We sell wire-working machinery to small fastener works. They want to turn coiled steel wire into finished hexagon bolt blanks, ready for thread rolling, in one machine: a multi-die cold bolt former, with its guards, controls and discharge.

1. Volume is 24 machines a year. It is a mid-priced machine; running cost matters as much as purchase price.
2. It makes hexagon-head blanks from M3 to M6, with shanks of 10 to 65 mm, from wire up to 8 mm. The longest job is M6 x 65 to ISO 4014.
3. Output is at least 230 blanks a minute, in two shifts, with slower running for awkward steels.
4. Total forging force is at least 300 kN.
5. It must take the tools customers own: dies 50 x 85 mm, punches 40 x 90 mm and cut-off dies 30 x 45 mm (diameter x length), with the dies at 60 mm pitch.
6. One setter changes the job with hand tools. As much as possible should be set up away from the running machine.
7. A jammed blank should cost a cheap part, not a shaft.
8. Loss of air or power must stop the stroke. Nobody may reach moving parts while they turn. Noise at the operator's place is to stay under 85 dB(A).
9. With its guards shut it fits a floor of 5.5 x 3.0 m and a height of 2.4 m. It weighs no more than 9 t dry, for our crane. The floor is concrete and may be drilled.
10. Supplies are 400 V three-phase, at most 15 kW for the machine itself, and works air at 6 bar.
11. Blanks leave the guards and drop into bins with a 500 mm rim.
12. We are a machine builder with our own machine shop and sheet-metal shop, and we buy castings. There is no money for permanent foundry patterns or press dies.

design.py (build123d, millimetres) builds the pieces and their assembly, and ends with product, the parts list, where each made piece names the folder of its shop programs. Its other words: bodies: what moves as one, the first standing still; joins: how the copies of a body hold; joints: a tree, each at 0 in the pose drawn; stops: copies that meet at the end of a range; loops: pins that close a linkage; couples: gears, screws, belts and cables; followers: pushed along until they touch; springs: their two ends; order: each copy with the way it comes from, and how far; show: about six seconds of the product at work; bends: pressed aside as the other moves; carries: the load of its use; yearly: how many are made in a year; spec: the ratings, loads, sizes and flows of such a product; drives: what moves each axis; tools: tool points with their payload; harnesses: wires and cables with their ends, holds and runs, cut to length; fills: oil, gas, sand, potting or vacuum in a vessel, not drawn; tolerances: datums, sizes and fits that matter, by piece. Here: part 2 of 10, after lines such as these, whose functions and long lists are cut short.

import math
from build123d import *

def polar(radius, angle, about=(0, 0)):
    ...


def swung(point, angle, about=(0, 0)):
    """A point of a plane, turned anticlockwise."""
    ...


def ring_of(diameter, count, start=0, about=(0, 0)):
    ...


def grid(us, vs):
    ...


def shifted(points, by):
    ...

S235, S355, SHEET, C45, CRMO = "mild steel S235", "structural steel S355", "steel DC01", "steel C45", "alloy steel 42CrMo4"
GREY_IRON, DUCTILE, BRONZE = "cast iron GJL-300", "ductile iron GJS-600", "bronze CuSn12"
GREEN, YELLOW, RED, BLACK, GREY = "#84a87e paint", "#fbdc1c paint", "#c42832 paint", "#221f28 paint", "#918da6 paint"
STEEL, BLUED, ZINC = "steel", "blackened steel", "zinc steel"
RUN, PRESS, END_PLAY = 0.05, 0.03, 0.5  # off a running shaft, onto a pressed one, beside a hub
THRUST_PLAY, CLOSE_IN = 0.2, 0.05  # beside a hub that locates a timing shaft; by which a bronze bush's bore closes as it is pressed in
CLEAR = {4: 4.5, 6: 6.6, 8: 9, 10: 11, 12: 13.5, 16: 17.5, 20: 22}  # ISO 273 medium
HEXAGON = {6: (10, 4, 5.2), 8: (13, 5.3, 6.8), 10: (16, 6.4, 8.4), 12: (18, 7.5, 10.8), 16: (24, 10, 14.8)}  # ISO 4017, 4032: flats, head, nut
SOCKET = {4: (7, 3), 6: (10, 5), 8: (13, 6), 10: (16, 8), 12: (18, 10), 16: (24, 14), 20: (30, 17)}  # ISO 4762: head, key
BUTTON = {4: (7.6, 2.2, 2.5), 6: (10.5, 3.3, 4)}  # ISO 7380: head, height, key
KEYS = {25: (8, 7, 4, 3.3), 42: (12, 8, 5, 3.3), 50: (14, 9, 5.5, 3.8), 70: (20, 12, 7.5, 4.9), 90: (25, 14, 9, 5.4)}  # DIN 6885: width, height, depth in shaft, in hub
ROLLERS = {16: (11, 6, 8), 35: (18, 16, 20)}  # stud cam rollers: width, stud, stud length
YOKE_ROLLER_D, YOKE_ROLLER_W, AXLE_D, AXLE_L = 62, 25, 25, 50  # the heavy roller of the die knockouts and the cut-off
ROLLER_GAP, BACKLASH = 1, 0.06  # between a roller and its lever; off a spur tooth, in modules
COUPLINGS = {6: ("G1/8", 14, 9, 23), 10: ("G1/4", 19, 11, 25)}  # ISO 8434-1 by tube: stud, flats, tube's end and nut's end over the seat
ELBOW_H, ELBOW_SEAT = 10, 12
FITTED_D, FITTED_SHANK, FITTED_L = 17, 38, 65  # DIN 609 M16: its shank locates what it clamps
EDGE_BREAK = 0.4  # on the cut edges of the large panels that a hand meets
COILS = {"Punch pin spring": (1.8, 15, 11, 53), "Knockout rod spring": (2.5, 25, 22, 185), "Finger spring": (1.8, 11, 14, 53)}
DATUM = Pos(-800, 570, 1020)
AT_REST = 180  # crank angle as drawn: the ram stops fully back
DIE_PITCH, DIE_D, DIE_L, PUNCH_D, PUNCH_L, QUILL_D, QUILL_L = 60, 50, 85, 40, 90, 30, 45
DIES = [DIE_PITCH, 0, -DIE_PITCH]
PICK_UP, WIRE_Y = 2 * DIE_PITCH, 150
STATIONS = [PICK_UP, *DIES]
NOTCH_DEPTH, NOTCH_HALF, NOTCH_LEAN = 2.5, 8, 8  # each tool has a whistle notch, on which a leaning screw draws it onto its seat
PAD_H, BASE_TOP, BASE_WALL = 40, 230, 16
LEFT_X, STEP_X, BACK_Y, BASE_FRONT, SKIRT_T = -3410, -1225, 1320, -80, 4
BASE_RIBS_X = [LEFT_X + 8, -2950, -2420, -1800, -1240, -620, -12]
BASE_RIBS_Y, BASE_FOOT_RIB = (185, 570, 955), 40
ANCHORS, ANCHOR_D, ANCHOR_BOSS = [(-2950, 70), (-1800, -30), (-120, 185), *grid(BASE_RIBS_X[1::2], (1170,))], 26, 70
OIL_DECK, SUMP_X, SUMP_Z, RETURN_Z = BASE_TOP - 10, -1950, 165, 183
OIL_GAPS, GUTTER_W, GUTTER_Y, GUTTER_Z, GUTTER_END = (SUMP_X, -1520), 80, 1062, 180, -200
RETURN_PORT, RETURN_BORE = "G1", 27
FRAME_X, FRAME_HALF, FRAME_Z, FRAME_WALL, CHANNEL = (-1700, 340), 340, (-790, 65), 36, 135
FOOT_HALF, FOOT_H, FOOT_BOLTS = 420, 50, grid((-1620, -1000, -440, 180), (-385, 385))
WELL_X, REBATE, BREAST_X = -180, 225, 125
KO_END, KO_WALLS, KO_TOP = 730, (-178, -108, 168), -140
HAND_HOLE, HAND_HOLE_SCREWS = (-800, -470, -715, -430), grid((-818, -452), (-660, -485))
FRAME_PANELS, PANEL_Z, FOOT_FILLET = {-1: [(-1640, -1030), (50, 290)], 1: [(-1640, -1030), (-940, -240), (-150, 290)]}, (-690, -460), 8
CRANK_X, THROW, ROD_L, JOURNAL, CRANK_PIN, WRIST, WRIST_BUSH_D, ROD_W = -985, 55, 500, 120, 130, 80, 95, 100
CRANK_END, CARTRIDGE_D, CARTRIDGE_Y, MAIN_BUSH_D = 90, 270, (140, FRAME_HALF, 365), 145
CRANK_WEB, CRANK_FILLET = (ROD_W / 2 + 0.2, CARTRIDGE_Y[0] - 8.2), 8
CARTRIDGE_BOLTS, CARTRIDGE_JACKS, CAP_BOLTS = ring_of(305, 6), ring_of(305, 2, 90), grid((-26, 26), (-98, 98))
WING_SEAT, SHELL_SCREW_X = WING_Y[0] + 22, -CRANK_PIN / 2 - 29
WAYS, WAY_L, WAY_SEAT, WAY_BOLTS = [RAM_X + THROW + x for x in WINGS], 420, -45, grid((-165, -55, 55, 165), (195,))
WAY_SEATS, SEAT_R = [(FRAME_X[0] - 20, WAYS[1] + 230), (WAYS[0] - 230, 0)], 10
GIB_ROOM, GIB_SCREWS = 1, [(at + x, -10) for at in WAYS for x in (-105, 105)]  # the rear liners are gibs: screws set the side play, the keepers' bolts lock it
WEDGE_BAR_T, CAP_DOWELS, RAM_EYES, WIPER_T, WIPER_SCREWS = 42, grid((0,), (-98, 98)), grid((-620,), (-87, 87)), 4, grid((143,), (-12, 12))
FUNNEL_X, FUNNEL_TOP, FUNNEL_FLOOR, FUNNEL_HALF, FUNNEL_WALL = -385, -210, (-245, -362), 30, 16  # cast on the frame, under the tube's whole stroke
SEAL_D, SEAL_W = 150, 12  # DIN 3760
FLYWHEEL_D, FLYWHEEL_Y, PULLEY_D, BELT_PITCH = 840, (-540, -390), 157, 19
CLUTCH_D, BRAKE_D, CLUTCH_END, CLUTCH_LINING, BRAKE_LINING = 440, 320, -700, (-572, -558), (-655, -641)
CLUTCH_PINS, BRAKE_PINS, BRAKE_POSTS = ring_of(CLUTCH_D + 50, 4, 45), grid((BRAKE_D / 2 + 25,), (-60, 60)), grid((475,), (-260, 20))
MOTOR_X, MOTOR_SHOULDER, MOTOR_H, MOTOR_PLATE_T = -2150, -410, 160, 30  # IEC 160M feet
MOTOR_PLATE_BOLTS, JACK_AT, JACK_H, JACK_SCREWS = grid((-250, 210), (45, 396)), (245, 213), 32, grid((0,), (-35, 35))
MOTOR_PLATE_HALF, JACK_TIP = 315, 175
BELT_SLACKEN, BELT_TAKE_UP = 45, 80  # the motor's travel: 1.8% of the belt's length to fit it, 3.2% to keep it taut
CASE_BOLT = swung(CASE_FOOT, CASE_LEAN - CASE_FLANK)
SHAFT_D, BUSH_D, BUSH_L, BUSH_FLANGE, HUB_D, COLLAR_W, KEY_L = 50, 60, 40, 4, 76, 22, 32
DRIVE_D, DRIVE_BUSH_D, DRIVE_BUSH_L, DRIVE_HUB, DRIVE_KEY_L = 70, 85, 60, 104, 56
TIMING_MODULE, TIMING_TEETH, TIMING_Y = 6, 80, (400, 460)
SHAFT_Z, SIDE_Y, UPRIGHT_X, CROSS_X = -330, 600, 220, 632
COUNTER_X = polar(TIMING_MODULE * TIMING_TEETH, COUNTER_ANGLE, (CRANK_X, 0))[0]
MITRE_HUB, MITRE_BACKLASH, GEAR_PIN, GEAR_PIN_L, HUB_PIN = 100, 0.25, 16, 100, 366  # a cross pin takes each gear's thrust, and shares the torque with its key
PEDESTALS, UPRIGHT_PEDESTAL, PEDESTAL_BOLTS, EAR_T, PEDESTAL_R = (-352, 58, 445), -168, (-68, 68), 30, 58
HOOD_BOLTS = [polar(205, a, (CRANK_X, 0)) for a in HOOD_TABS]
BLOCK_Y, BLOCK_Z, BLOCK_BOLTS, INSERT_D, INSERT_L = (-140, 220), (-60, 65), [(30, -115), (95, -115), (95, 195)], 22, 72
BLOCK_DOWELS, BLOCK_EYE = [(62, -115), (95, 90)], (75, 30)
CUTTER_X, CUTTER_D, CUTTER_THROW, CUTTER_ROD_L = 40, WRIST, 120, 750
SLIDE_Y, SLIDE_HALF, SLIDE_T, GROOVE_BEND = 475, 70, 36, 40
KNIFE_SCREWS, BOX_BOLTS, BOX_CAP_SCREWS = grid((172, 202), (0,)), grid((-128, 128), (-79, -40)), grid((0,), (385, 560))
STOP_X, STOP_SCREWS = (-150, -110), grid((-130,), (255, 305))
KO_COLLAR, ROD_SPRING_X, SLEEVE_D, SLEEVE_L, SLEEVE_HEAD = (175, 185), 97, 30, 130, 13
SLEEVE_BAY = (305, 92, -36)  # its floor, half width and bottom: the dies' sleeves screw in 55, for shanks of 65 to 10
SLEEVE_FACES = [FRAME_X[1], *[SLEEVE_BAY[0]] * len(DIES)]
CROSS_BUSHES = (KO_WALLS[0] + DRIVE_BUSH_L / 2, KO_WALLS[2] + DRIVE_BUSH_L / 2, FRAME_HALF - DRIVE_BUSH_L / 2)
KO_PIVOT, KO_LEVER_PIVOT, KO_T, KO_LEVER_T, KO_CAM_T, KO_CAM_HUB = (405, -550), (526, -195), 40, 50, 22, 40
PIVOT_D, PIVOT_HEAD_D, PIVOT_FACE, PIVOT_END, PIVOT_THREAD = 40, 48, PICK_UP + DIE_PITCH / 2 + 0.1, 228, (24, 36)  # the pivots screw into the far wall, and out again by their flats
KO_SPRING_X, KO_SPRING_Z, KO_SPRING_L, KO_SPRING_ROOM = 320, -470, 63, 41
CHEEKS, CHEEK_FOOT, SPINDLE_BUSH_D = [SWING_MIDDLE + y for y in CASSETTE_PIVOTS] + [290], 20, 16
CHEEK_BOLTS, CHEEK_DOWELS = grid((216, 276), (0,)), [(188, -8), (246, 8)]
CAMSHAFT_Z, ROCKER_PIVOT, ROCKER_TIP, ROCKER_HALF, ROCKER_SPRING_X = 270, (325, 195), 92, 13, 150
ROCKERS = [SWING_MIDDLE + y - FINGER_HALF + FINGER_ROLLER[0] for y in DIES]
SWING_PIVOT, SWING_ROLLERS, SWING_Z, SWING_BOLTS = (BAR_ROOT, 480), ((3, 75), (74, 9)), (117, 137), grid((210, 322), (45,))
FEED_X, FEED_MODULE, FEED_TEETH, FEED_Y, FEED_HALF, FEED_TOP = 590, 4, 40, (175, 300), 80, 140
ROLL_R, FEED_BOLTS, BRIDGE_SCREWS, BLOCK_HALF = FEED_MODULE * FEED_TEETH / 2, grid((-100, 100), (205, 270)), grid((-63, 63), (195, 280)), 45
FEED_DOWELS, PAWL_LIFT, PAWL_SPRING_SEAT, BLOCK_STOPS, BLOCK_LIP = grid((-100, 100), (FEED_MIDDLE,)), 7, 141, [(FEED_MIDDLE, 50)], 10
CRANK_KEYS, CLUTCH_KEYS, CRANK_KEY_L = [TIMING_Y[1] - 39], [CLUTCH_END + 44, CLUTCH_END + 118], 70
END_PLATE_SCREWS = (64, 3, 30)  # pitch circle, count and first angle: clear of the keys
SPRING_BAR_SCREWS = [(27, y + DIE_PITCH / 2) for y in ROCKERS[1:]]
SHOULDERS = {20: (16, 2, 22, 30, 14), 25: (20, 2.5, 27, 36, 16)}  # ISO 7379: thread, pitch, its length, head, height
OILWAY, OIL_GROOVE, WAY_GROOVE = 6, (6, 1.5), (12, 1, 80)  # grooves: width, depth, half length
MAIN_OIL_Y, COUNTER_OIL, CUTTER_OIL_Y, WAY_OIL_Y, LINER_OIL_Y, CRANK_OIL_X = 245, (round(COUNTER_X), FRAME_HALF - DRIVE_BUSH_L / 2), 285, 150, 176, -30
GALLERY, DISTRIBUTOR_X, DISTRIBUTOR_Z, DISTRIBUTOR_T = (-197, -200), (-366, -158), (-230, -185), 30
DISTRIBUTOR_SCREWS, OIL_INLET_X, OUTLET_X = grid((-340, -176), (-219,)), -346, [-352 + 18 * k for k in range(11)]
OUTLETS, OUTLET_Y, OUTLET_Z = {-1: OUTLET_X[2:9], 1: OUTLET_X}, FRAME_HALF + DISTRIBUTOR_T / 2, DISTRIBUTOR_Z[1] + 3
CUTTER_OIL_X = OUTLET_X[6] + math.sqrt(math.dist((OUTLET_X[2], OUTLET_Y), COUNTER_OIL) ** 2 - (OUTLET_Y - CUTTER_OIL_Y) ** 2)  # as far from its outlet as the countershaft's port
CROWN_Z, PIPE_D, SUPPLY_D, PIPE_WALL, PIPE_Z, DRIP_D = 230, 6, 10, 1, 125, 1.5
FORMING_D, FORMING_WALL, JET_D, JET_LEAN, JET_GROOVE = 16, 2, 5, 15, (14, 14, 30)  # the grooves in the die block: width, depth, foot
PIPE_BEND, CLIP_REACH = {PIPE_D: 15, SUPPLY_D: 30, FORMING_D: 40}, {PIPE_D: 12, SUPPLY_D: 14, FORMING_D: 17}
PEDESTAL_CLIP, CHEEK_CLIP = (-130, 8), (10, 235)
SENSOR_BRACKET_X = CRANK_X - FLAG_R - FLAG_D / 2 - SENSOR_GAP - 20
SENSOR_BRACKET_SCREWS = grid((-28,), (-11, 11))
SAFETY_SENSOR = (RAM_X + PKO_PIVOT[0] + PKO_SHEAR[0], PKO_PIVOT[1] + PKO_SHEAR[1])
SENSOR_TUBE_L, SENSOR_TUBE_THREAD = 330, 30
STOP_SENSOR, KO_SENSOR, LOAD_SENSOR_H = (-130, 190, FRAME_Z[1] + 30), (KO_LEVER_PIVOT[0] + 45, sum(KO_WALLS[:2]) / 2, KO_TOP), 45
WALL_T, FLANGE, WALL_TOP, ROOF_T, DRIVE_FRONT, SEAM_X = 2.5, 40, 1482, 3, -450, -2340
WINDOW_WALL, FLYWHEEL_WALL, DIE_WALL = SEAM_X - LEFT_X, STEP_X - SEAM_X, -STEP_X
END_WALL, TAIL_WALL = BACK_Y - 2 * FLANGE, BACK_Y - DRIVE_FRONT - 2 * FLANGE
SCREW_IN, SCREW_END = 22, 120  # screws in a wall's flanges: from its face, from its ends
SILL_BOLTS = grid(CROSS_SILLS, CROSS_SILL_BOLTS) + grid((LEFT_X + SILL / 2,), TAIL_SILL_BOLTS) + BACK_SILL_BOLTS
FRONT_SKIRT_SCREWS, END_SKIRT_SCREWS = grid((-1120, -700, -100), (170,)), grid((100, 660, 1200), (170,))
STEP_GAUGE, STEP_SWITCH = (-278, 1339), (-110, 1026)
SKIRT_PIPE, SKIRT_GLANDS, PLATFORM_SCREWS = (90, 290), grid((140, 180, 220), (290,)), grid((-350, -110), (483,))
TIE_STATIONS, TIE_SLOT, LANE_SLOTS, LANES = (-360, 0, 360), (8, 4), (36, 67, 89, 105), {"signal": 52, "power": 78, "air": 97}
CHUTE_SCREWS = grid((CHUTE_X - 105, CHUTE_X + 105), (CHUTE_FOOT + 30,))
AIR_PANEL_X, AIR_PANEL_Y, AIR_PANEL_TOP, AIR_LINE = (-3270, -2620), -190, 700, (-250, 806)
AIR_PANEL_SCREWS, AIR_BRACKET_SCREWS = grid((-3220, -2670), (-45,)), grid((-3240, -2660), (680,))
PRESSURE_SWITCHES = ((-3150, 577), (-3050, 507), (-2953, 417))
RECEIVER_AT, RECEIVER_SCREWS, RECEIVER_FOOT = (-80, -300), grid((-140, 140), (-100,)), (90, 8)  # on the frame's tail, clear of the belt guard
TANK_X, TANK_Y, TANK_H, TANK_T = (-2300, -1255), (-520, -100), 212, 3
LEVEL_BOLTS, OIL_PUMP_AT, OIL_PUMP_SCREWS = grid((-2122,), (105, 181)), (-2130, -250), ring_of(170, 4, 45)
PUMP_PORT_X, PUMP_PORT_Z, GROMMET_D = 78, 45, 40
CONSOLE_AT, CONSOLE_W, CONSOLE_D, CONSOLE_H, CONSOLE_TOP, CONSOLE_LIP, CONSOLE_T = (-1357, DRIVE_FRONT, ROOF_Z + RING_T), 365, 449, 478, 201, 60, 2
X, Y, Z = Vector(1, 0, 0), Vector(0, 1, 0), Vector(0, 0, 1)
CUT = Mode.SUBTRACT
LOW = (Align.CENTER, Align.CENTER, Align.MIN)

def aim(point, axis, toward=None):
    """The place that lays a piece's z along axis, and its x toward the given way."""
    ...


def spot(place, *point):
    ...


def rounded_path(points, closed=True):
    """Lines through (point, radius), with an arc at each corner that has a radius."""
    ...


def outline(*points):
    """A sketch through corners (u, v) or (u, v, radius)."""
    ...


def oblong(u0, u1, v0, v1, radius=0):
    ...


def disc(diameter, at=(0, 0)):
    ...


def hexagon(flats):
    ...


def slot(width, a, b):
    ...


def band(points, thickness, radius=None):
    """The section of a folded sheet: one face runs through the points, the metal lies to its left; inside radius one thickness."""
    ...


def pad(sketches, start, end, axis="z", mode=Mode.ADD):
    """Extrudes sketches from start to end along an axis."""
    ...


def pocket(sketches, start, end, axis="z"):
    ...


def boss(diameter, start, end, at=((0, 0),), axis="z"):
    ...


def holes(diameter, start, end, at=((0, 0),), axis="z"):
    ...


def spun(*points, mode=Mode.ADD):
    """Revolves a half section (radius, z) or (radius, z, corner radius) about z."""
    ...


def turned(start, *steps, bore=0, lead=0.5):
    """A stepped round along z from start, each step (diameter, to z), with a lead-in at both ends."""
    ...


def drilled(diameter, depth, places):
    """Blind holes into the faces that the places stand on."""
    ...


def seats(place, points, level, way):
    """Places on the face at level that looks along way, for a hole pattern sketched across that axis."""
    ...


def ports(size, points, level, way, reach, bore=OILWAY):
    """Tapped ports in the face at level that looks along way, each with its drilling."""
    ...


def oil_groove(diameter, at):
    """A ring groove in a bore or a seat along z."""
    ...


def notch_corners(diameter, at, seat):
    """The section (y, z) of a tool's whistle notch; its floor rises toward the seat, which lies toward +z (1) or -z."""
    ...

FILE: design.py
def whistle_notch(diameter, at, seat):
    pocket(outline(*notch_corners(diameter, at, seat)), -diameter, diameter, "x")


def on_notch(tool, diameter, at, seat):
    """The place of a screw's tip on the notch of the tool at that place."""
    return tool * aim((0, diameter / 2 - NOTCH_DEPTH, at), (0, *polar(1, -seat * NOTCH_LEAN)))


def fillet_room(bore, at, way):
    """Chamfers the end of a bearing that looks toward way along z, to clear a fillet of the crankshaft."""
    size = CRANK_FILLET + 0.5
    spun((bore / 2 + size, at), (bore / 2 - 1, at), (bore / 2 - 1, at - way * (size + 1)), mode=CUT)


def coil(name, length):
    """The room of a coil spring at its fitted length."""
    wire, outside, _, _ = COILS[name]
    return make_sleeve(outside, outside - 2 * wire, length)


def keyed_bore(diameter, start, end, screw_at=None, hub=0):
    """A bore along z with its DIN 6885 keyway toward +x, and an M8 set screw hole toward +y."""
    width, _, _, depth = KEYS[diameter]
    holes(diameter, start, end)
    pocket(oblong(0, diameter / 2 + depth, -width / 2, width / 2), start, end)
    if screw_at is not None:
        holes(8, 0, hub / 2, [(0, screw_at)], "y")


def keyseats(diameter, length, middles, side=1):
    """DIN 6885 seats toward +x (side 1) or -x in a shaft along z."""
    width, _, depth, _ = KEYS[diameter]
    pocket([slot(width, (0, z - (length - width) / 2), (0, z + (length - width) / 2)) for z in middles], *sorted((side * (diameter / 2 - depth), side * (diameter / 2 + 1))), "x")


def flank(module, teeth, backlash, above=1.0):
    """(radius, half tooth angle) up a 20 degree involute, from the root to the tip."""
    pitch, pressure = module * teeth / 2, math.radians(20)
    base, root, tip = pitch * math.cos(pressure), pitch - 1.25 * module, pitch + above * module
    low = max(base, root)

    def half(radius):
        roll = math.acos(min(base / radius, 1))
        return math.degrees((math.pi * module / 2 - backlash) / (2 * pitch) + math.tan(pressure) - pressure - math.tan(roll) + roll)

    return [(r, half(r)) for r in ([root] if root < base else []) + [low, (low + tip) / 2, tip]]


def gear_outline(module, teeth, first=0):
    """A spur gear whose first tooth points at the angle first."""
    side, edges = flank(module, teeth, BACKLASH * module), []
    for k in range(teeth):
        middle = first + 360 * k / teeth
        up, down = [polar(r, middle - a) for r, a in side], [polar(r, middle + a) for r, a in side]
        edges += [Edge.make_three_point_arc(*up[-3:]), Edge.make_line(up[-1], down[-1]), Edge.make_three_point_arc(*down[-3:])]
        edges += [Edge.make_line(*foot[:2]) for foot in (up, down) if len(side) > 3]
        edges.append(Edge.make_line(down[0], polar(side[0][0], middle + 360 / teeth - side[0][1])))
    return Face(Wire(edges))


def lift(angle, timing):
    """0 to 1 at a crank angle after front dead centre: harmonic rise, dwell and fall between the four angles of timing."""
    rise, top, fall, rest = ((a - timing[0]) % 360 for a in timing)
    angle = (angle - timing[0]) % 360
    part = angle / top if angle < top else 1 if angle < fall else max((rest - angle) / (rest - fall), 0)
    return (1 - math.cos(math.pi * part)) / 2


def cam_points(roller_at, roller, sense, step=3):
    """The profile under a roller whose centre is roller_at(crank angle), for a cam that turns anticlockwise (sense 1) or clockwise."""
    def centre(angle):
        return Vector(*swung(roller_at(angle), -sense * (angle - AT_REST)))

    return [centre(a) + Z.cross(centre(a + 0.05) - centre(a - 0.05)).normalized() * (-sense * (roller + RUN) / 2) for a in range(0, 360, step)]


def cam_outline(roller_at, roller, sense, step=3):
    points = cam_points(roller_at, roller, sense, step)
    return Face(Wire([Edge.make_spline(points, periodic=True)]))


def tube(diameter, wall, points, radius):
    """A tube bent through points in space."""
    path = rounded_path([(Vector(*p), radius * (0 < k < len(points) - 1)) for k, p in enumerate(points)], closed=False)
    section = Face(Wire.make_circle(diameter / 2), [Wire.make_circle(diameter / 2 - wall)] if wall else [])
    sweep(Plane(points[0], z_dir=Vector(*points[1]) - Vector(*points[0])) * section, path)


def pan(width, bottom, top, depth, t, sides="LRBT"):
    """An upright sheet with its outer face on y = 0, folded back on the left, right, bottom and top."""
    x0, x1, z0, z1 = (at + 2 * t * way * (side in sides) for at, way, side in zip((0, width, bottom, top), (1, -1, 1, -1), "LRBT"))
    pad(oblong(x0, x1, z0, z1), 0, t, "y")
    folds = {"L": [(0, depth), (0, 0), (3 * t, 0)], "R": [(width - 3 * t, 0), (width, 0), (width, depth)],
             "B": [(0, bottom + 3 * t), (0, bottom), (depth, bottom)], "T": [(depth, top), (0, top), (0, top - 3 * t)]}
    for side in sides:
        pad(band(folds[side], t), *((z0, z1, "z") if side in "LR" else (x0, x1, "x")))


def angle_bar(leg, wall, length):
    pad(outline((0, 0), (leg, 0), (leg, wall), (wall, wall), (wall, leg), (0, leg)), 0, length)


# ---- The parts list
PIECES = {}


def made(name, material, finish, **more):
    PIECES[name] = {"folder": name.lower().replace(" ", "_").replace("-", "_"), "material": material, "finish": finish, **more}
    return lambda maker: maker


def bought(name, sold_as, material, finish, grams, **more):
    PIECES[name] = {"bought": sold_as, "material": material, "finish": finish, "grams": grams, **more}
    return lambda maker: maker


def thread(diameter, pitch, start, end, male=False):
    start, end = ((0, 0, p) if isinstance(p, (int, float)) else p for p in (start, end))
    return {"male": male, "d": diameter, "pitch": pitch, "from": list(start), "to": list(end)}


def on_shaft(point, shaft):
    """A point (x, z) as seen in the section of a shaft that lies along y."""
    return point[0] - shaft[0], shaft[1] - point[1]


def from_point(origin, *points):
    return shifted(points, (-origin[0], -origin[1]))


def keyed_shaft(start, end, middles, pins=(), diameter=SHAFT_D):
    with BuildPart() as shaft:
        turned(start, (diameter - RUN, end), lead=1.5)
        keyseats(diameter, DRIVE_KEY_L if diameter == DRIVE_D else KEY_L, middles)
        if pins:
            holes(GEAR_PIN, -diameter, diameter, grid((0,), pins), "y")
    return shaft.part


def hub_cam(profile, start, end, hub_end, bore=SHAFT_D, hub=HUB_D):
    """A plate cam with a keyed hub on one side."""
    face = end if hub_end > end else start
    with BuildPart() as cam:
        pad(profile, start, end)
        boss(hub, *sorted((face, hub_end)))
        keyed_bore(bore, min(start, hub_end), max(end, hub_end), (face + hub_end) / 2, hub)
    return cam.part


def flat(sketch, start, end, axis="z", *bores):
    """A plate with holes; each bore is (diameter, points)."""
    with BuildPart() as plate:
        pad(sketch, start, end, axis)
        for diameter, points in bores:
            holes(diameter, start, end, points, axis)
    return plate.part


def deburred(blank):
    """A level plate with its rim broken above and below."""
    with BuildPart() as plate:
        add(blank)
        under, *_, over = plate.faces().sort_by(Axis.Z)
        chamfer([*under.outer_wire().edges(), *over.outer_wire().edges()], EDGE_BREAK)
    return plate.part


def centred(width, height, radius=0, at=(0, 0), grown=0):
    return oblong(at[0] - width / 2 - grown, at[0] + width / 2 + grown, at[1] - height / 2 - grown, at[1] + height / 2 + grown, radius and radius + grown)


def tie_slots(points, apart, upright=False):
    """A pair of slots for a cable tie astride each point, for a cable that lies level or upright."""
    return [Pos(*p) * Rot(0, 0, 90 * upright) * centred(*TIE_SLOT, 1, (0, side * apart / 2), 1) for p in points for side in (-1, 1)]


def flange_screws(width):
    return grid((SCREW_END, width / 2, width - SCREW_END), (SCREW_IN,))


def wall_place(x, y, turn):
    return Pos(x, y, 0) * Rot(0, 0, turn)


# Name, width and place of each wall that stands on the sills
WALLS = [("Tail wall", TAIL_WALL, wall_place(LEFT_X, BACK_Y - FLANGE, -90)),
         ("Window wall", WINDOW_WALL, wall_place(LEFT_X, DRIVE_FRONT, 0)), ("Flywheel wall", FLYWHEEL_WALL, wall_place(SEAM_X, DRIVE_FRONT, 0)),
         ("Window wall", WINDOW_WALL, wall_place(SEAM_X, BACK_Y, 180)), ("Flywheel wall", FLYWHEEL_WALL, wall_place(STEP_X, BACK_Y, 180)),
         ("Rear wall", DIE_WALL, wall_place(0, BACK_Y, 180))]
WALL_SCREWS = [tuple(spot(place, *p))[:2] for _, width, place in WALLS for p in flange_screws(width)]
SILL_SCREWS = [p for k, p in enumerate(WALL_SCREWS) if k % 3 != 1]
END_SCREWS = [(-y, FLANGE + x) for x, y in flange_screws(END_WALL)]
ROOF_SCREWS = [p for p in WALL_SCREWS if p[1] > 0 or not 0 < CONSOLE_AT[0] - p[0] < CONSOLE_D] + END_SCREWS + [(-SCREW_END, SCREW_IN)]


def within(points, x0, x1, y0=DRIVE_FRONT, y1=BACK_Y):
    return [p for p in points if x0 < p[0] < x1 and y0 < p[1] < y1]


# ---- Standard parts
def make_cap_screw(size, length):
    head, key = SOCKET[size]
    with BuildPart() as screw:
        turned(-length, (size, 0), (head, size))
        pocket(hexagon(key), 0.45 * size, size)
    return screw.part


def make_button_screw(size, length):
    head, height, key = BUTTON[size]
    with BuildPart() as screw:
        spun((0, -length), (size / 2 - 0.5, -length), (size / 2, 0.5 - length), (size / 2, 0), (head / 2, 0), (0.46 * head, 0.4 * height), (0.26 * head, height), (0, height))
        pocket(hexagon(key), 0.4 * height, height)
    return screw.part


def make_bolt(size, length):
    flats, head, _ = HEXAGON[size]
    with BuildPart() as bolt:
        turned(-length, (size, 1))
        pad(hexagon(flats), 0, head)
    return bolt.part


def make_set_screw(size, length):
    with BuildPart() as screw:
        turned(-length, (size, 0))
        pocket(hexagon(size / 2), -size / 2, 0)
    return screw.part


def make_nut(size):
    flats, _, height = HEXAGON[size]
    with BuildPart() as nut:
        pad(hexagon(flats), 0, height)
        holes(size, 0, height)
    return nut.part


def make_dowel(size, length):
    with BuildPart() as dowel:
        turned(0, (size, length), lead=0.3)
    return dowel.part


def make_key(width, height, length):
    with BuildPart() as key:
        pad(slot(width, (0, (width - length) / 2), (0, (length - width) / 2)), 0, height, "x")
    return key.part


def make_cam_roller(diameter):
    width, stud, length = ROLLERS[diameter]
    with BuildPart() as roller:
        turned(-length, (stud + PRESS, 0), (0.7 * diameter, ROLLER_GAP), (diameter, ROLLER_GAP + width))
    return roller.part


def make_sleeve(outside, inside, length):
    with BuildPart() as sleeve:
        turned(0, (outside, length), bore=inside, lead=0)
    return sleeve.part


def make_eye_bush(bore, outside, length):
    return make_sleeve(outside + PRESS, bore, length - 0.2)


@bought("Yoke roller", f"yoke track roller NUTR2562, {AXLE_D} x {YOKE_ROLLER_D} x {YOKE_ROLLER_W}, sealed, 35 kN dynamic", "bearing steel 100Cr6", STEEL, 450)
def make_yoke_roller():
    return make_sleeve(YOKE_ROLLER_D, AXLE_D, YOKE_ROLLER_W)


def make_shoulder_screw(diameter, length):
    size, _, threaded, head, height = SHOULDERS[diameter]
    with BuildPart() as screw:
        turned(-threaded, (size, 0), (diameter - RUN, length), (head, length + height))
        pocket(hexagon(diameter / 2), length + height / 2, length + height)
    return screw.part


@bought("Fitted bolt", f"hexagon fitted bolt DIN 609 M16 x {FITTED_L}, 10.9", CRMO, BLUED, 140, threads=[thread(16, 2, -FITTED_L, -FITTED_SHANK, True)])
def make_fitted_bolt():
    flats, head, _ = HEXAGON[16]
    with BuildPart() as bolt:
        turned(-FITTED_L, (16, -FITTED_SHANK), (FITTED_D, 1))
        pad(hexagon(flats), 0, head)
    return bolt.part


# ---- The courses of the oil pipes
def from_outlet(side, k, z, *onward):
    """A course that rises from an outlet of the front (-1) or the rear (1) distributor."""
    return [(OUTLET_X[k], side * OUTLET_Y, OUTLET_Z), (OUTLET_X[k], side * OUTLET_Y, z), *onward]


def into_port(x, y, seat, z):
    """The end of a course, down from z into an upright coupling."""
    return (x, y, z), (x, y, seat + COUPLINGS[PIPE_D][2])


def bearing_pipes(side, name):
    """The four pipes that run over the ledge on either side of the ram."""
    top, over, lanes = FRAME_Z[1], CROWN_Z + PIPE_D / 2, [side * y for y in (COUNTER_OIL[1], CUTTER_OIL_Y, MAIN_OIL_Y, WAY_OIL_Y)]
    tail, slant = from_outlet(side, 3, PIPE_Z, (OUTLET_X[3], lanes[1], PIPE_Z)), side * (OUTLET_Y - MAIN_OIL_Y) / (OUTLET_X[4] - CRANK_X)
    climb = [(CRANK_X + x, lanes[2] + slant * x, z) for x, z in ((385, PIPE_Z + 15), (205, CROWN_Z + 50))]
    crown = [(CRANK_X + x, lanes[1], z) for x, z in ((285, PIPE_Z), (175, over), (-200, over), (-310, PIPE_Z))]
    return {f"{name} countershaft pipe": from_outlet(side, 2, PIPE_Z, *into_port(COUNTER_OIL[0], lanes[0], top, PIPE_Z)),
            f"{name} tail way pipe": [*tail, *crown, (WAYS[1], lanes[1], PIPE_Z), *into_port(WAYS[1], lanes[3], top, PIPE_Z)],
            f"{name} main bearing pipe": from_outlet(side, 4, PIPE_Z + 15, *climb, *into_port(CRANK_X, lanes[2], CROWN_Z, CROWN_Z + 50)),
            f"{name} head way pipe": from_outlet(side, 5, PIPE_Z + 15, *into_port(WAYS[0], lanes[3], top, PIPE_Z + 15))}


def onto_mitres(pedestal, z, jet_x):
    """The end of a course: out along the top of a pedestal, with its jet on a pair of mitre gears."""
    x, low = PEDESTALS[pedestal] + PEDESTAL_CLIP[1], SHAFT_Z + 42 + PIPE_D / 2
    return (x, 410, z), (x, 410, low), (x, BEVEL_MESH_Y, low), (jet_x, BEVEL_MESH_Y, low)


def up_cheek(cheek, z):
    """A course up the front of a transfer cheek, to above the camshaft."""
    return [(CHEEK_PIPE_X, CHEEKS[cheek] + CHEEK_CLIP[0], at) for at in (z, CAMSHAFT_Z + 80)]


def in_press(*point):
    return tuple(Vector(*point) - DATUM.position)


BEVEL_MESH_Y, JET_BACK, FLANK_Z = SIDE_Y - 69, 100, (-152, -128)
MESH_Y, CHEEK_PIPE_X, ON_FLANK, KO_PIPE = SIDE_Y - 52, 175 - PIPE_D / 2, FRAME_HALF + PIPE_D / 2, (CROSS_X + 20, KO_TOP + PIPE_D / 2)
PUMP_PORTS = [in_press(OIL_PUMP_AT[0] + x, OIL_PUMP_AT[1], TANK_H + 5 + PUMP_PORT_Z) for x in (PUMP_PORT_X, -PUMP_PORT_X)]
GAUGE_PORT, SWITCH_PORT = in_press(STEP_X - 25, *STEP_GAUGE), in_press(PRESSURE_SWITCHES[2][0] + 60, AIR_PANEL_Y - 30, PRESSURE_SWITCHES[2][1])
OIL_PIPES = {
    "Oil supply pipe": [*[(*PUMP_PORTS[0][:2], z) for z in (PUMP_PORTS[0][2] + COUPLINGS[SUPPLY_D][2], -660)],
                        *[(x, -FRAME_HALF - SUPPLY_D / 2, z) for x, z in ((PUMP_PORTS[0][0], -660), (PUMP_PORTS[0][0], -230), (-720, -230), (-720, -75))],
                        (OIL_INLET_X, -OUTLET_Y, -75), (OIL_INLET_X, -OUTLET_Y, OUTLET_Z)],
    **bearing_pipes(-1, "Front"), **bearing_pipes(1, "Rear"),
    "Counter mitre pipe": from_outlet(1, 0, -140, *onto_mitres(0, -140, round(COUNTER_X) + JET_BACK)),
    "Timing gear pipe": from_outlet(1, 1, -110, (OUTLET_X[1], sum(TIMING_Y) / 2, -110), (-470, sum(TIMING_Y) / 2, -110)),
    "Cutter bar pipe": from_outlet(1, 6, PIPE_Z, *into_port(CUTTER_OIL_X, CUTTER_OIL_Y, FRAME_Z[1], PIPE_Z)),
    "Head mitre pipe": from_outlet(1, 7, 113, *[(x, CHEEKS[2] + CHEEK_CLIP[0], 113) for x in (OUTLET_X[7], 85)], *up_cheek(2, 200),
                                   (CHEEK_PIPE_X, MESH_Y, CAMSHAFT_Z + 80), (CHEEK_PIPE_X, MESH_Y, CAMSHAFT_Z + 53)),
    "Cam slide pipe": from_outlet(1, 8, 90, (OUTLET_X[8], SLIDE_Y, 90), *into_port(CUTTER_X - 75, SLIDE_Y, SLIDE_T / 2 + RUN + 20, 90)),
    "Foot mitre pipe": from_outlet(1, 9, -138, (PEDESTALS[1] + PEDESTAL_CLIP[1], OUTLET_Y, -138), *onto_mitres(1, -138, UPRIGHT_X - JET_BACK)),
    "Cross mitre pipe": from_outlet(1, 10, FLANK_Z[0], *[(x, ON_FLANK, FLANK_Z[x > 100]) for x in (-120, 95, 125, PEDESTALS[2] + PEDESTAL_CLIP[1])], *onto_mitres(2, FLANK_Z[1], CROSS_X - JET_BACK)),
    "Oil gauge pipe": from_outlet(-1, 6, 170, *[(GAUGE_PORT[0] - ELBOW_H, y, z) for y, z in ((-FRAME_HALF, 170), (-FRAME_HALF, 380), (GAUGE_PORT[1], 380), (GAUGE_PORT[1], GAUGE_PORT[2] + ELBOW_SEAT))]),
    "Finger cam pipe": from_outlet(-1, 7, PIPE_Z, (OUTLET_X[7], -CUTTER_OIL_Y, PIPE_Z), (CHEEK_PIPE_X, -CUTTER_OIL_Y, PIPE_Z), (CHEEK_PIPE_X, -160, PIPE_Z), *up_cheek(0, 200),
                                   (CHEEK_PIPE_X, ROCKERS[0] - 21, CAMSHAFT_Z + 80)),
    "Knockout cam pipe": from_outlet(-1, 8, KO_PIPE[1], *[(x, y, KO_PIPE[1]) for x, y in ((-148, -ON_FLANK), (KO_PIPE[0], -ON_FLANK), (KO_PIPE[0], PICK_UP - 5))]),
    "Oil switch pipe": [*into_port(*PUMP_PORTS[1], -550)[::-1], *[(SWITCH_PORT[0] + ELBOW_H, SWITCH_PORT[1], z) for z in (-550, SWITCH_PORT[2] + ELBOW_SEAT)]],
}
# Plane hoops, which are the same piece on both sides
TWIN_PIPES = {"Cutter bar pipe": "Countershaft pipe",
              **{f"{side} {name.lower()}": name for side in ("Front", "Rear") for name in ("Countershaft pipe", "Head way pipe", "Main bearing pipe")}}
OIL_PIPES.update({name: OIL_PIPES[course] for course, name in TWIN_PIPES.items()})
FORMING_PIPE = [in_press(45, *SKIRT_PIPE), *[(10, y, z) for y, z in (in_press(0, *SKIRT_PIPE)[1:], (-FRAME_HALF - FORMING_D / 2, -600), (-FRAME_HALF - FORMING_D / 2, -260),
                                                                     (-380, -180), (-380, FRAME_Z[1] + FORMING_D / 2), (DIE_PITCH + 48, FRAME_Z[1] + FORMING_D / 2))]]
DRIPS = {"Finger cam pipe": [y - 19 for y in ROCKERS[1:]], "Knockout cam pipe": DIES}  # holes over the cams; the open end serves the last
FRAME_CLIPS = [("Oil supply pipe", aim((PUMP_PORTS[0][0], -FRAME_HALF, -400), -Y, -X)), ("Oil supply pipe", aim((-720, -FRAME_HALF, -150), -Y, X)),
               ("Front tail way pipe", aim((CRANK_X, -CUTTER_OIL_Y, CROWN_Z), Z, -Y)), ("Rear tail way pipe", aim((CRANK_X, CUTTER_OIL_Y, CROWN_Z), Z, Y)),
               ("Cross mitre pipe", aim((322, FRAME_HALF, FLANK_Z[1]), Y, Z)),
               *[("Forming oil pipe", place) for place in (aim((10, -FRAME_HALF, -540), -Y, X), aim((10, -FRAME_HALF, -310), -Y, X), aim((10, -300, FRAME_Z[1]), Z, X))],
               ("Knockout cam pipe", aim((250, -FRAME_HALF, KO_PIPE[1]), -Y, Z)), ("Knockout cam pipe", aim((KO_PIPE[0], sum(KO_WALLS[:2]) / 2, KO_TOP), Z, X))]
PIPE_CLIPS = [*FRAME_CLIPS,
              *[(f"{name} mitre pipe", aim((x + PEDESTAL_CLIP[1], SIDE_Y + PEDESTAL_CLIP[0], SHAFT_Z + 42), Z, -X)) for name, x in zip(("Counter", "Foot", "Cross"), PEDESTALS)],
              *[(name, aim((175, y + CHEEK_CLIP[0], CHEEK_CLIP[1]), -X, -Y)) for name, y in zip(("Finger cam pipe", "Head mitre pipe"), CHEEKS[::2])]]


def pipe_size(name):
    return {"Oil supply pipe": SUPPLY_D, "Forming oil pipe": FORMING_D}.get(name, PIPE_D)


def clip_screw(pipe, place):
    return place * Pos(CLIP_REACH[pipe_size(pipe)], 0, 0)


# ---- Base and frame
def gutter(wall=0):
    """The plan of the base's oil gutter, from the sump rearward and on to the right."""
    half, end, corner = GUTTER_W / 2 + wall, GUTTER_END + wall, 20 + wall
    return outline((SUMP_X - half, 0), (SUMP_X + half, 0), (SUMP_X + half, GUTTER_Y - half, 40 - wall), (end, GUTTER_Y - half, corner), (end, GUTTER_Y + half, corner),
                   (SUMP_X - half, GUTTER_Y + half, corner))


@made("Base", GREY_IRON, RED)
def make_base():
    left, right, front = LEFT_X, -SKIRT_T, SKIRT_T
    with BuildPart() as base:
        pad(outline((left, BASE_FRONT), (STEP_X - 5, BASE_FRONT), (STEP_X - 5, front), (right, front), (right, BACK_Y), (left, BACK_Y)), PAD_H, BASE_TOP)
        pad(outline((BASE_FRONT, PAD_H), (BASE_FRONT, PAD_H + 30), (BASE_FRONT - 15, PAD_H + 30, 10), (BASE_FRONT - 15, PAD_H)), left, STEP_X - 5, "x")
        bays = []  # cored from below; the wide ribs lie under the frame's feet
        for a, b in zip(BASE_RIBS_X, BASE_RIBS_X[1:]):
            first = (BASE_FRONT if b < STEP_X else front) + BASE_WALL
            outer = BASE_FOOT_RIB if a > DATUM.position.X + FRAME_X[0] else BASE_WALL
            sides = [first, *[y + side * rib / 2 for y, rib in zip(BASE_RIBS_Y, (outer, BASE_WALL, outer)) for side in (-1, 1)], BACK_Y - BASE_WALL]
            bays += [oblong(a + BASE_WALL / 2, b - BASE_WALL / 2, c, d, 20) for c, d in zip(sides[::2], sides[1::2])]
        pocket(bays, PAD_H, OIL_DECK - 20)
        motor, feet = tuple(spot(DATUM, MOTOR_X, MOTOR_SHOULDER, 0)), shifted(FOOT_BOLTS, tuple(DATUM.position))
        boss(60, BASE_TOP - 75, OIL_DECK, feet)
        boss(44, BASE_TOP - 50, OIL_DECK, shifted(MOTOR_PLATE_BOLTS + shifted(JACK_SCREWS, JACK_AT), motor) + SILL_BOLTS)
        boss(ANCHOR_BOSS, PAD_H, OIL_DECK, ANCHORS)
        # The deck is a tray: a gutter runs under the side shaft and between the machined pads to a sump, which drains to the tank
        tray = outline((left + 55, 0, 20), (STEP_X - 60, 0, 20), (STEP_X - 60, 200), (-440, 200), (-440, front + 30, 20), (right - 16, front + 30, 20), (right - 16, BACK_Y - 55, 20), (left + 55, BACK_Y - 55, 20))
        ends = [DATUM.position.X + FRAME_X[0] - 5, *[x + side * (GUTTER_W / 2 + 10) for x in OIL_GAPS for side in (-1, 1)], -440]
        pads = [oblong(a, b, *sorted(DATUM.position.Y + side * y for y in (FRAME_HALF - FRAME_WALL - 5, FOOT_HALF + 5)), 20) for a, b in zip(ends[::2], ends[1::2]) for side in (-1, 1)]
        pads += [Pos(*motor[:2]) * oblong(-MOTOR_PLATE_HALF - BELT_TAKE_UP - 40, MOTOR_PLATE_HALF + BELT_SLACKEN, 10, 431, 20), oblong(SEAM_X - 30, SEAM_X + 30, 70, 180, 20), Pos(DATUM.position.X, DATUM.position.Y) * oblong(WELL_X - 40, FRAME_WALL + 5, -FRAME_HALF, FRAME_HALF)]
        pocket(list(tray.cut(*pads, *[disc(ANCHOR_BOSS, p) for p in ANCHORS]).faces()), OIL_DECK, BASE_TOP)
        holes(ANCHOR_D, PAD_H, BASE_TOP, ANCHORS)
        pad(oblong(SUMP_X - 66, SUMP_X + 66, BASE_FRONT, 106, 12), SUMP_Z - 16, OIL_DECK)
        pad(gutter(BASE_WALL), GUTTER_Z - BASE_WALL, OIL_DECK)
        pocket(gutter(), GUTTER_Z, BASE_TOP)
        pocket(oblong(SUMP_X - 50, SUMP_X + 50, BASE_FRONT + 30, 90, 20), SUMP_Z, BASE_TOP)
        ports(RETURN_PORT, [(SUMP_X, RETURN_Z)], BASE_FRONT, -Y, 32, RETURN_BORE + 1)
        holes(20, BASE_TOP - 55, BASE_TOP, feet)  # these also take the lifting eyes
        holes(16, BASE_TOP - 34, BASE_TOP, shifted(MOTOR_PLATE_BOLTS, motor))
        holes(12, BASE_TOP - 28, BASE_TOP, shifted(shifted(JACK_SCREWS, JACK_AT), motor))
        holes(10, BASE_TOP - 32, BASE_TOP, SILL_BOLTS + AIR_PANEL_SCREWS + CHUTE_SCREWS)
        holes(10, front, front + BASE_WALL, FRONT_SKIRT_SCREWS, "y")
        holes(10, right - BASE_WALL, right, END_SKIRT_SCREWS, "x")
    return base.part


@bought("Base pad", "anti-vibration pad NBR 1000 x 120 x 40", "rubber NBR", "black rubber", 6000)
def make_base_pad():
    with BuildPart() as mat:
        Box(1000, 120, PAD_H, align=LOW)
    return mat.part

@made("Frame", DUCTILE, RED, threads=[thread(SLEEVE_D, 1.5, (x, y, 0), (x - 110, y, 0)) for x, y in zip(SLEEVE_FACES, STATIONS)]
      + [thread(24, 3, (CRANK_X + x, -FRAME_HALF, z), (CRANK_X + x, FRAME_WALL - FRAME_HALF, z)) for x, z in BRAKE_POSTS]
      + [thread(PIVOT_THREAD[0], 3, (x, PIVOT_END, z), (x, PIVOT_END + 45, z)) for x, z in (KO_PIVOT, KO_LEVER_PIVOT)]
      + [thread(SENSOR_TUBE_THREAD, 1.5, *[(SAFETY_SENSOR[0], y - FRAME_HALF, SAFETY_SENSOR[1]) for y in (0, 26)])])
def make_frame():
    (back, front), (foot, top), half, room = FRAME_X, FRAME_Z, FRAME_HALF, FRAME_HALF - FRAME_WALL
    with BuildPart() as frame:
        pad(outline((back, foot), (front, foot), (front, top), (CRANK_X + 290, top, 40), (CRANK_X + 130, CROWN_Z, 120), (CRANK_X - 170, CROWN_Z, 100), (CRANK_X - 245, top, 15), (back, top)), -half, half, "y")
        pad(oblong(back, front, -FOOT_HALF, FOOT_HALF, 30), foot, foot + FOOT_H)
        pad(outline((front - 20, KO_WALLS[0] - 20), (front, KO_WALLS[0] - 20), (front, KO_WALLS[0], 15), (KO_END, KO_WALLS[0], 8), (KO_END, half, 8), (front - 20, half)), foot, KO_TOP)
        root = [(half + FOOT_FILLET, foot + 1), (half + FOOT_FILLET, foot + FOOT_H), (half, foot + FOOT_H, FOOT_FILLET), (half, foot + FOOT_H + FOOT_FILLET)]
        pad(outline(*root, *[(-p[0], *p[1:]) for p in root[::-1]]), back, front, "x")
        for side, panels in FRAME_PANELS.items():
            pocket([oblong(*x, *PANEL_Z, 40) for x in panels], *sorted((side * half, side * (half - 6))), "y")
        # Cored rooms: tail, crank pit, tool well, under the breast and under the knockout
        pocket([oblong(a, b, -room, room, 25) for a, b in ((back + FRAME_WALL, CRANK_X - 25), (CRANK_X + 25, WELL_X - 35), (WELL_X, 0), (FRAME_WALL, front - FRAME_WALL))], foot, -200)
        pocket(oblong(front + FRAME_WALL, KO_END - 40, KO_WALLS[0] + 40, room, 25), foot, -645)
        pocket([oblong(back + FRAME_WALL, WELL_X - 35, -CHANNEL, CHANNEL), oblong(WELL_X, 0, -CHANNEL, CHANNEL, 25)], -200, CROWN_Z)
        pocket(outline((back, -85), (CRANK_X, -85), (CRANK_X, -125), (WELL_X + 25, -125), (WELL_X + 25, top), (back, top)), -CHANNEL, CHANNEL, "y")
        pocket(outline((front, -600, 25), (KO_END, -600), (KO_END, KO_TOP), (front, KO_TOP)), *KO_WALLS[1:], "y")
        pocket(oblong(FEED_X - 70, FEED_X + 70, KO_TOP - 32, KO_TOP + 30, 20), FEED_Y[1] + 1, half, "y")  # room for the feed gear
        pocket([oblong(*HAND_HOLE, 30), oblong(WELL_X, 0, -620, -480)], -half, 25 - room, "y")
        for side in (-1, 1):
            boss(150, *sorted((side * (room - 40), side * room)), [(COUNTER_X, SHAFT_Z)], "y")
        holes(70, -half, half, [(-1420, -300), (170, -560)], "y")  # for lifting bars
        # A funnel takes the finished bolts from the ram's tube, through the cross wall, to the chute
        (high, low), wall = FUNNEL_FLOOR, FUNNEL_WALL
        pad(outline((FUNNEL_X - wall, FUNNEL_TOP), (FUNNEL_X - wall, high - wall / 2, 10), (WELL_X - 5, low - wall), (WELL_X - 5, FUNNEL_TOP)), DIES[2] - FUNNEL_HALF - wall, DIES[2] + FUNNEL_HALF + wall, "y")
        pocket(outline((FUNNEL_X, FUNNEL_TOP), (FUNNEL_X, high), (WELL_X, low), (WELL_X, low + 100), (WELL_X - 35, low + 120), (WELL_X - 35, FUNNEL_TOP)), DIES[2] - FUNNEL_HALF, DIES[2] + FUNNEL_HALF, "y")
        # Seats of the ways and the die block
        pocket([oblong(*x, -REBATE, REBATE + GIB_ROOM, SEAT_R) for x in WAY_SEATS], WAY_SEAT, CROWN_Z)
        pocket(oblong(WELL_X, BREAST_X, -REBATE, REBATE + GIB_ROOM, SEAT_R), BLOCK_Z[0], top)
        holes(12, REBATE, REBATE + 30, GIB_SCREWS, "y")
        holes(26, REBATE + 30, half, GIB_SCREWS, "y")
        holes(CARTRIDGE_D, -half, half, [(CRANK_X, 0)], "y")
        holes(DRIVE_BUSH_D, -half, half, [(COUNTER_X, SHAFT_Z), (CROSS_X, SHAFT_Z)], "y")
        with Locations(*seats(Pos(), [KO_PIVOT, KO_LEVER_PIVOT], KO_WALLS[2], -Y)):
            Cone(40, PIVOT_HEAD_D / 2 - 0.5, KO_WALLS[2] - PIVOT_FACE, align=LOW)
        for diameter, start, end in ((PIVOT_HEAD_D, -half, 0), (PIVOT_D, 0, PIVOT_END), (PIVOT_THREAD[0], 0, half), (26, PIVOT_END + 45, half)):
            holes(diameter, start, end, [KO_PIVOT, KO_LEVER_PIVOT], "y")
        holes(WRIST_BUSH_D, REBATE, half, [(CUTTER_X, 0)], "y")
        holes(26, BREAST_X, front, grid(STATIONS, (0,)), "x")
        pocket(oblong(-SLEEVE_BAY[1], SLEEVE_BAY[1], SLEEVE_BAY[2], top + 30, 20), SLEEVE_BAY[0], front, "x")
        for x, y in zip(SLEEVE_FACES, STATIONS):
            holes(SLEEVE_D, x - 115, x, [(y, 0)], "x")
        holes(10, BREAST_X, front, [(WIRE_Y, 0)], "x")
        holes(16, front - 25, front, [(WIRE_Y, 0)], "x")
        holes(KO_SPRING_ROOM, KO_SPRING_X, front, grid(STATIONS, (KO_SPRING_Z,)), "x")
        # Fastenings
        holes(CLEAR[20], foot, foot + FOOT_H, FOOT_BOLTS)
        holes(16, WAY_SEAT - 42, WAY_SEAT, [(at + x, side * y) for at in WAYS for x, y in WAY_BOLTS for side in (-1, 1)])
        holes(16, BLOCK_Z[0] - 42, BLOCK_Z[0], BLOCK_BOLTS)
        holes(12, top - 28, top, STOP_SCREWS + shifted(SPRING_BAR_SCREWS, (ROCKER_SPRING_X, 0)) + [p for y in CHEEKS for p in shifted(CHEEK_BOLTS, (0, y))])
        holes(16, KO_TOP - 34, KO_TOP, shifted(FEED_BOLTS, (FEED_X, 0)))
        holes(16, -half, 34 - half, shifted(CARTRIDGE_BOLTS, (CRANK_X, 0)), "y")
        holes(24, -half, 46 - half, shifted(BRAKE_POSTS, (CRANK_X, 0)), "y")
        holes(8, -half, 20 - half, [*HAND_HOLE_SCREWS, (CRANK_X + CASE_BOLT[0], -CASE_BOLT[1])], "y")
        holes(8, half - 20, half, HOOD_BOLTS, "y")
        pedestals = grid(PEDESTALS, [SHAFT_Z + z for z in PEDESTAL_BOLTS]) + grid([UPRIGHT_X + x for x in PEDESTAL_BOLTS], (UPRIGHT_PEDESTAL,))
        holes(16, half - 34, half, shifted(CARTRIDGE_BOLTS, (CRANK_X, 0)) + shifted(BOX_BOLTS, (CUTTER_X, 0)), "y")
        holes(16, half - 48, half, pedestals + SWING_BOLTS, "y")
        holes(FITTED_D, half - 10, half, pedestals + SWING_BOLTS, "y")
        holes(12, top - 24, top, [p for y in CHEEKS for p in shifted(CHEEK_DOWELS, (0, y))])
        holes(10, back, back + FRAME_WALL, shifted(RECEIVER_SCREWS, RECEIVER_AT), "x")
        drilled(8, 20, [Pos(*KO_SENSOR)])
        holes(12, BLOCK_Z[0] - 24, BLOCK_Z[0], BLOCK_DOWELS)
        holes(12, KO_TOP - 24, KO_TOP, shifted(FEED_DOWELS, (FEED_X, 0)))
        # Oil: a gallery joins the two distributors; ports lead to the main bearings, the countershaft and the cutter bar; grease to the cross shaft
        holes(10, -half, half, [GALLERY], "y")
        ports("G1/8", grid((CRANK_X,), (-MAIN_OIL_Y, MAIN_OIL_Y)), CROWN_Z, Z, CROWN_Z, 8)
        ports("G1/8", grid(COUNTER_OIL[:1], (-COUNTER_OIL[1], COUNTER_OIL[1])), top, Z, top - SHAFT_Z, 8)
        ports("G1/8", [(CUTTER_OIL_X, CUTTER_OIL_Y)], top, Z, top)
        ports("M8x1", grid(CROSS_BUSHES, (SHAFT_Z,)), KO_END, X, KO_END - CROSS_X)
        drilled(6, 18, seats(Pos(), DISTRIBUTOR_SCREWS, -half, -Y) + seats(Pos(), DISTRIBUTOR_SCREWS + shifted(SENSOR_BRACKET_SCREWS, (SENSOR_BRACKET_X, 0)), half, Y))
        drilled(4, 12, [clip_screw(pipe, place) for pipe, place in FRAME_CLIPS])
        holes(28, -half, 0, [SAFETY_SENSOR], "y")
        holes(SENSOR_TUBE_THREAD, -half, 32 - half, [SAFETY_SENSOR], "y")
    return frame.part


@made("Hand hole cover", S235, RED)
def make_hand_hole_cover():
    with BuildPart() as cover:
        pad(oblong(HAND_HOLE[0] - 33, HAND_HOLE[1] + 33, HAND_HOLE[2] - 15, HAND_HOLE[3] + 15, 20), -4, 0, "y")
        holes(CLEAR[8], -4, 0, HAND_HOLE_SCREWS, "y")
    return cover.part


# ---- Crank, rod and ram
@made("Crankshaft", CRMO, STEEL, threads=[thread(20.96, 1.814, CLUTCH_END + 1, CLUTCH_END + 17)])
def make_crankshaft():
    web = CRANK_WEB
    with BuildPart() as shaft:
        turned(CLUTCH_END + 1, (CRANK_END - RUN, FLYWHEEL_Y[0] + 1), (100, FLYWHEEL_Y[1]), (JOURNAL - 0.1, -web[0]), lead=2)
        turned(web[0], (JOURNAL - 0.1, CARTRIDGE_Y[2] + 20), (CRANK_END + 3 * PRESS, TIMING_Y[1] - 1), lead=2)
        boss(200, *web, [(-30, 0)])
        boss(200, -web[1], -web[0], [(-30, 0)])
        boss(CRANK_PIN - 0.1, -web[0], web[0], [(-THROW, 0)])
        corners = [edge for edge in shaft.edges().filter_by(GeomType.CIRCLE) for diameter, at in zip((CRANK_PIN, JOURNAL), web)
                   if abs(2 * edge.radius - diameter) < 1 and abs(abs(edge.arc_center.Z) - at) < 0.1]
        fillet(corners, CRANK_FILLET)
        keyseats(CRANK_END, CRANK_KEY_L, CRANK_KEYS)
        for side in (1, -1):
            keyseats(CRANK_END, CRANK_KEY_L, CLUTCH_KEYS, side)
        holes(20.96, CLUTCH_END, CLUTCH_END + 21)  # G1/2 port: the clutch's air
        holes(12, CLUTCH_END, CLUTCH_END + 85)
        holes(12, 0, CRANK_END, [(0, CLUTCH_END + 75)], "y")
        holes(10, CLUTCH_END, CLUTCH_END + 27, ring_of(*END_PLATE_SCREWS))
        ports("G1/8", [(CRANK_OIL_X, 0)], TIMING_Y[1] - 1, Z, TIMING_Y[1] + 8, 8)  # oil from the far journal to the crank pin
        holes(OILWAY, -THROW - CRANK_PIN, CRANK_OIL_X, grid((0,), (0, MAIN_OIL_Y)), "x")
    return shaft.part


@made("Bearing cartridge", DUCTILE, RED, threads=[thread(16, 2, (*p, CARTRIDGE_Y[2]), (*p, CARTRIDGE_Y[1])) for p in CARTRIDGE_JACKS])
def make_bearing_cartridge():
    with BuildPart() as cartridge:
        turned(CARTRIDGE_Y[0], (CARTRIDGE_D - RUN, CARTRIDGE_Y[1]), (340, CARTRIDGE_Y[2]), bore=MAIN_BUSH_D, lead=2)
        holes(CLEAR[16], *CARTRIDGE_Y[1:], CARTRIDGE_BOLTS)
        holes(16, *CARTRIDGE_Y[1:], CARTRIDGE_JACKS)  # for jack screws and a lifting eye
        holes(SEAL_D, CARTRIDGE_Y[2] - SEAL_W - 1, CARTRIDGE_Y[2])
        holes(8, -CARTRIDGE_D, 0, [(0, MAIN_OIL_Y)], "y")
    return cartridge.part


@made("Main bush", BRONZE, "bronze")
def make_main_bush():
    with BuildPart() as bush:
        turned(CARTRIDGE_Y[0] - 8, (180, CARTRIDGE_Y[0]), (MAIN_BUSH_D + 2 * PRESS, CARTRIDGE_Y[2] - 15), bore=JOURNAL + CLOSE_IN, lead=1)
        fillet_room(JOURNAL, CARTRIDGE_Y[0] - 8, -1)
        oil_groove(JOURNAL, MAIN_OIL_Y)
        holes(OILWAY - 1, -MAIN_BUSH_D, 0, [(0, MAIN_OIL_Y)], "y")
        pocket(oblong(-5, 5, MAIN_BUSH_D / 2 - 3, MAIN_BUSH_D), 0, CARTRIDGE_Y[2])  # drains the room behind the seal
    return bush.part


@bought("Crank seal", f"rotary shaft seal {JOURNAL} x {SEAL_D} x {SEAL_W}, type A, nbr", "rubber NBR", "black rubber", 150)
def make_crank_seal():
    lip, rim = JOURNAL / 2 - 0.25, SEAL_D / 2 + 0.25
    with BuildPart() as seal:
        spun((lip + 3, 0), (rim, 0), (rim, SEAL_W - 1), (rim - 1, SEAL_W), (rim - 4, SEAL_W), (rim - 4, 3.5), (lip + 4.5, 3.5), (lip + 4.5, 11), (lip + 2.5, 11), (lip, 8.5), (lip + 2.5, 3.5))
    return seal.part


@made("Connecting rod", CRMO, RED)
def make_connecting_rod():
    with BuildPart() as rod:
        side = [(0, -120), (70, -120, 20), (150, -50, 80), (ROD_L - 110, -42, 80), (ROD_L - 60, -62, 40)]
        pad(outline(*side, (ROD_L, -70), (ROD_L, 70), *[(p[0], -p[1], *p[2:]) for p in side[::-1]]), -ROD_W / 2, ROD_W / 2, "y")
        boss(140, -ROD_W / 2, ROD_W / 2, [(ROD_L, 0)], "y")
        holes(CRANK_PIN + 20, -ROD_W, ROD_W, axis="y")
        holes(WRIST_BUSH_D, -ROD_W, ROD_W, [(ROD_L, 0)], "y")
        holes(20, 0, 42, CAP_BOLTS, "x")
        holes(12, 0, 22, CAP_DOWELS, "x")
        holes(8, 0, ROD_L, axis="x")  # oil to the wrist pin
        for start in (-ROD_W / 2, ROD_W / 2 - 22):
            pocket(slot(46, (150, 0), (ROD_L - 115, 0)), start, start + 22, "y")
    return rod.part


@made("Rod cap", CRMO, RED)
def make_rod_cap():
    with BuildPart() as cap:
        pad(outline((0, -120), (0, 120), (-60, 120), (-60, 75, 12), (-110, 50, 30), (-110, -50, 30), (-60, -75, 12), (-60, -120)), -ROD_W / 2, ROD_W / 2, "y")
        holes(CRANK_PIN + 20, -ROD_W, ROD_W, axis="y")
        holes(CLEAR[20], -60, 0, CAP_BOLTS, "x")
        holes(12, -60, 0, CAP_DOWELS, "x")
        holes(8, -110, 0, axis="x")  # the tip of a screw keeps the shells from turning
        holes(15, -110, SHELL_SCREW_X, axis="x")
    return cap.part
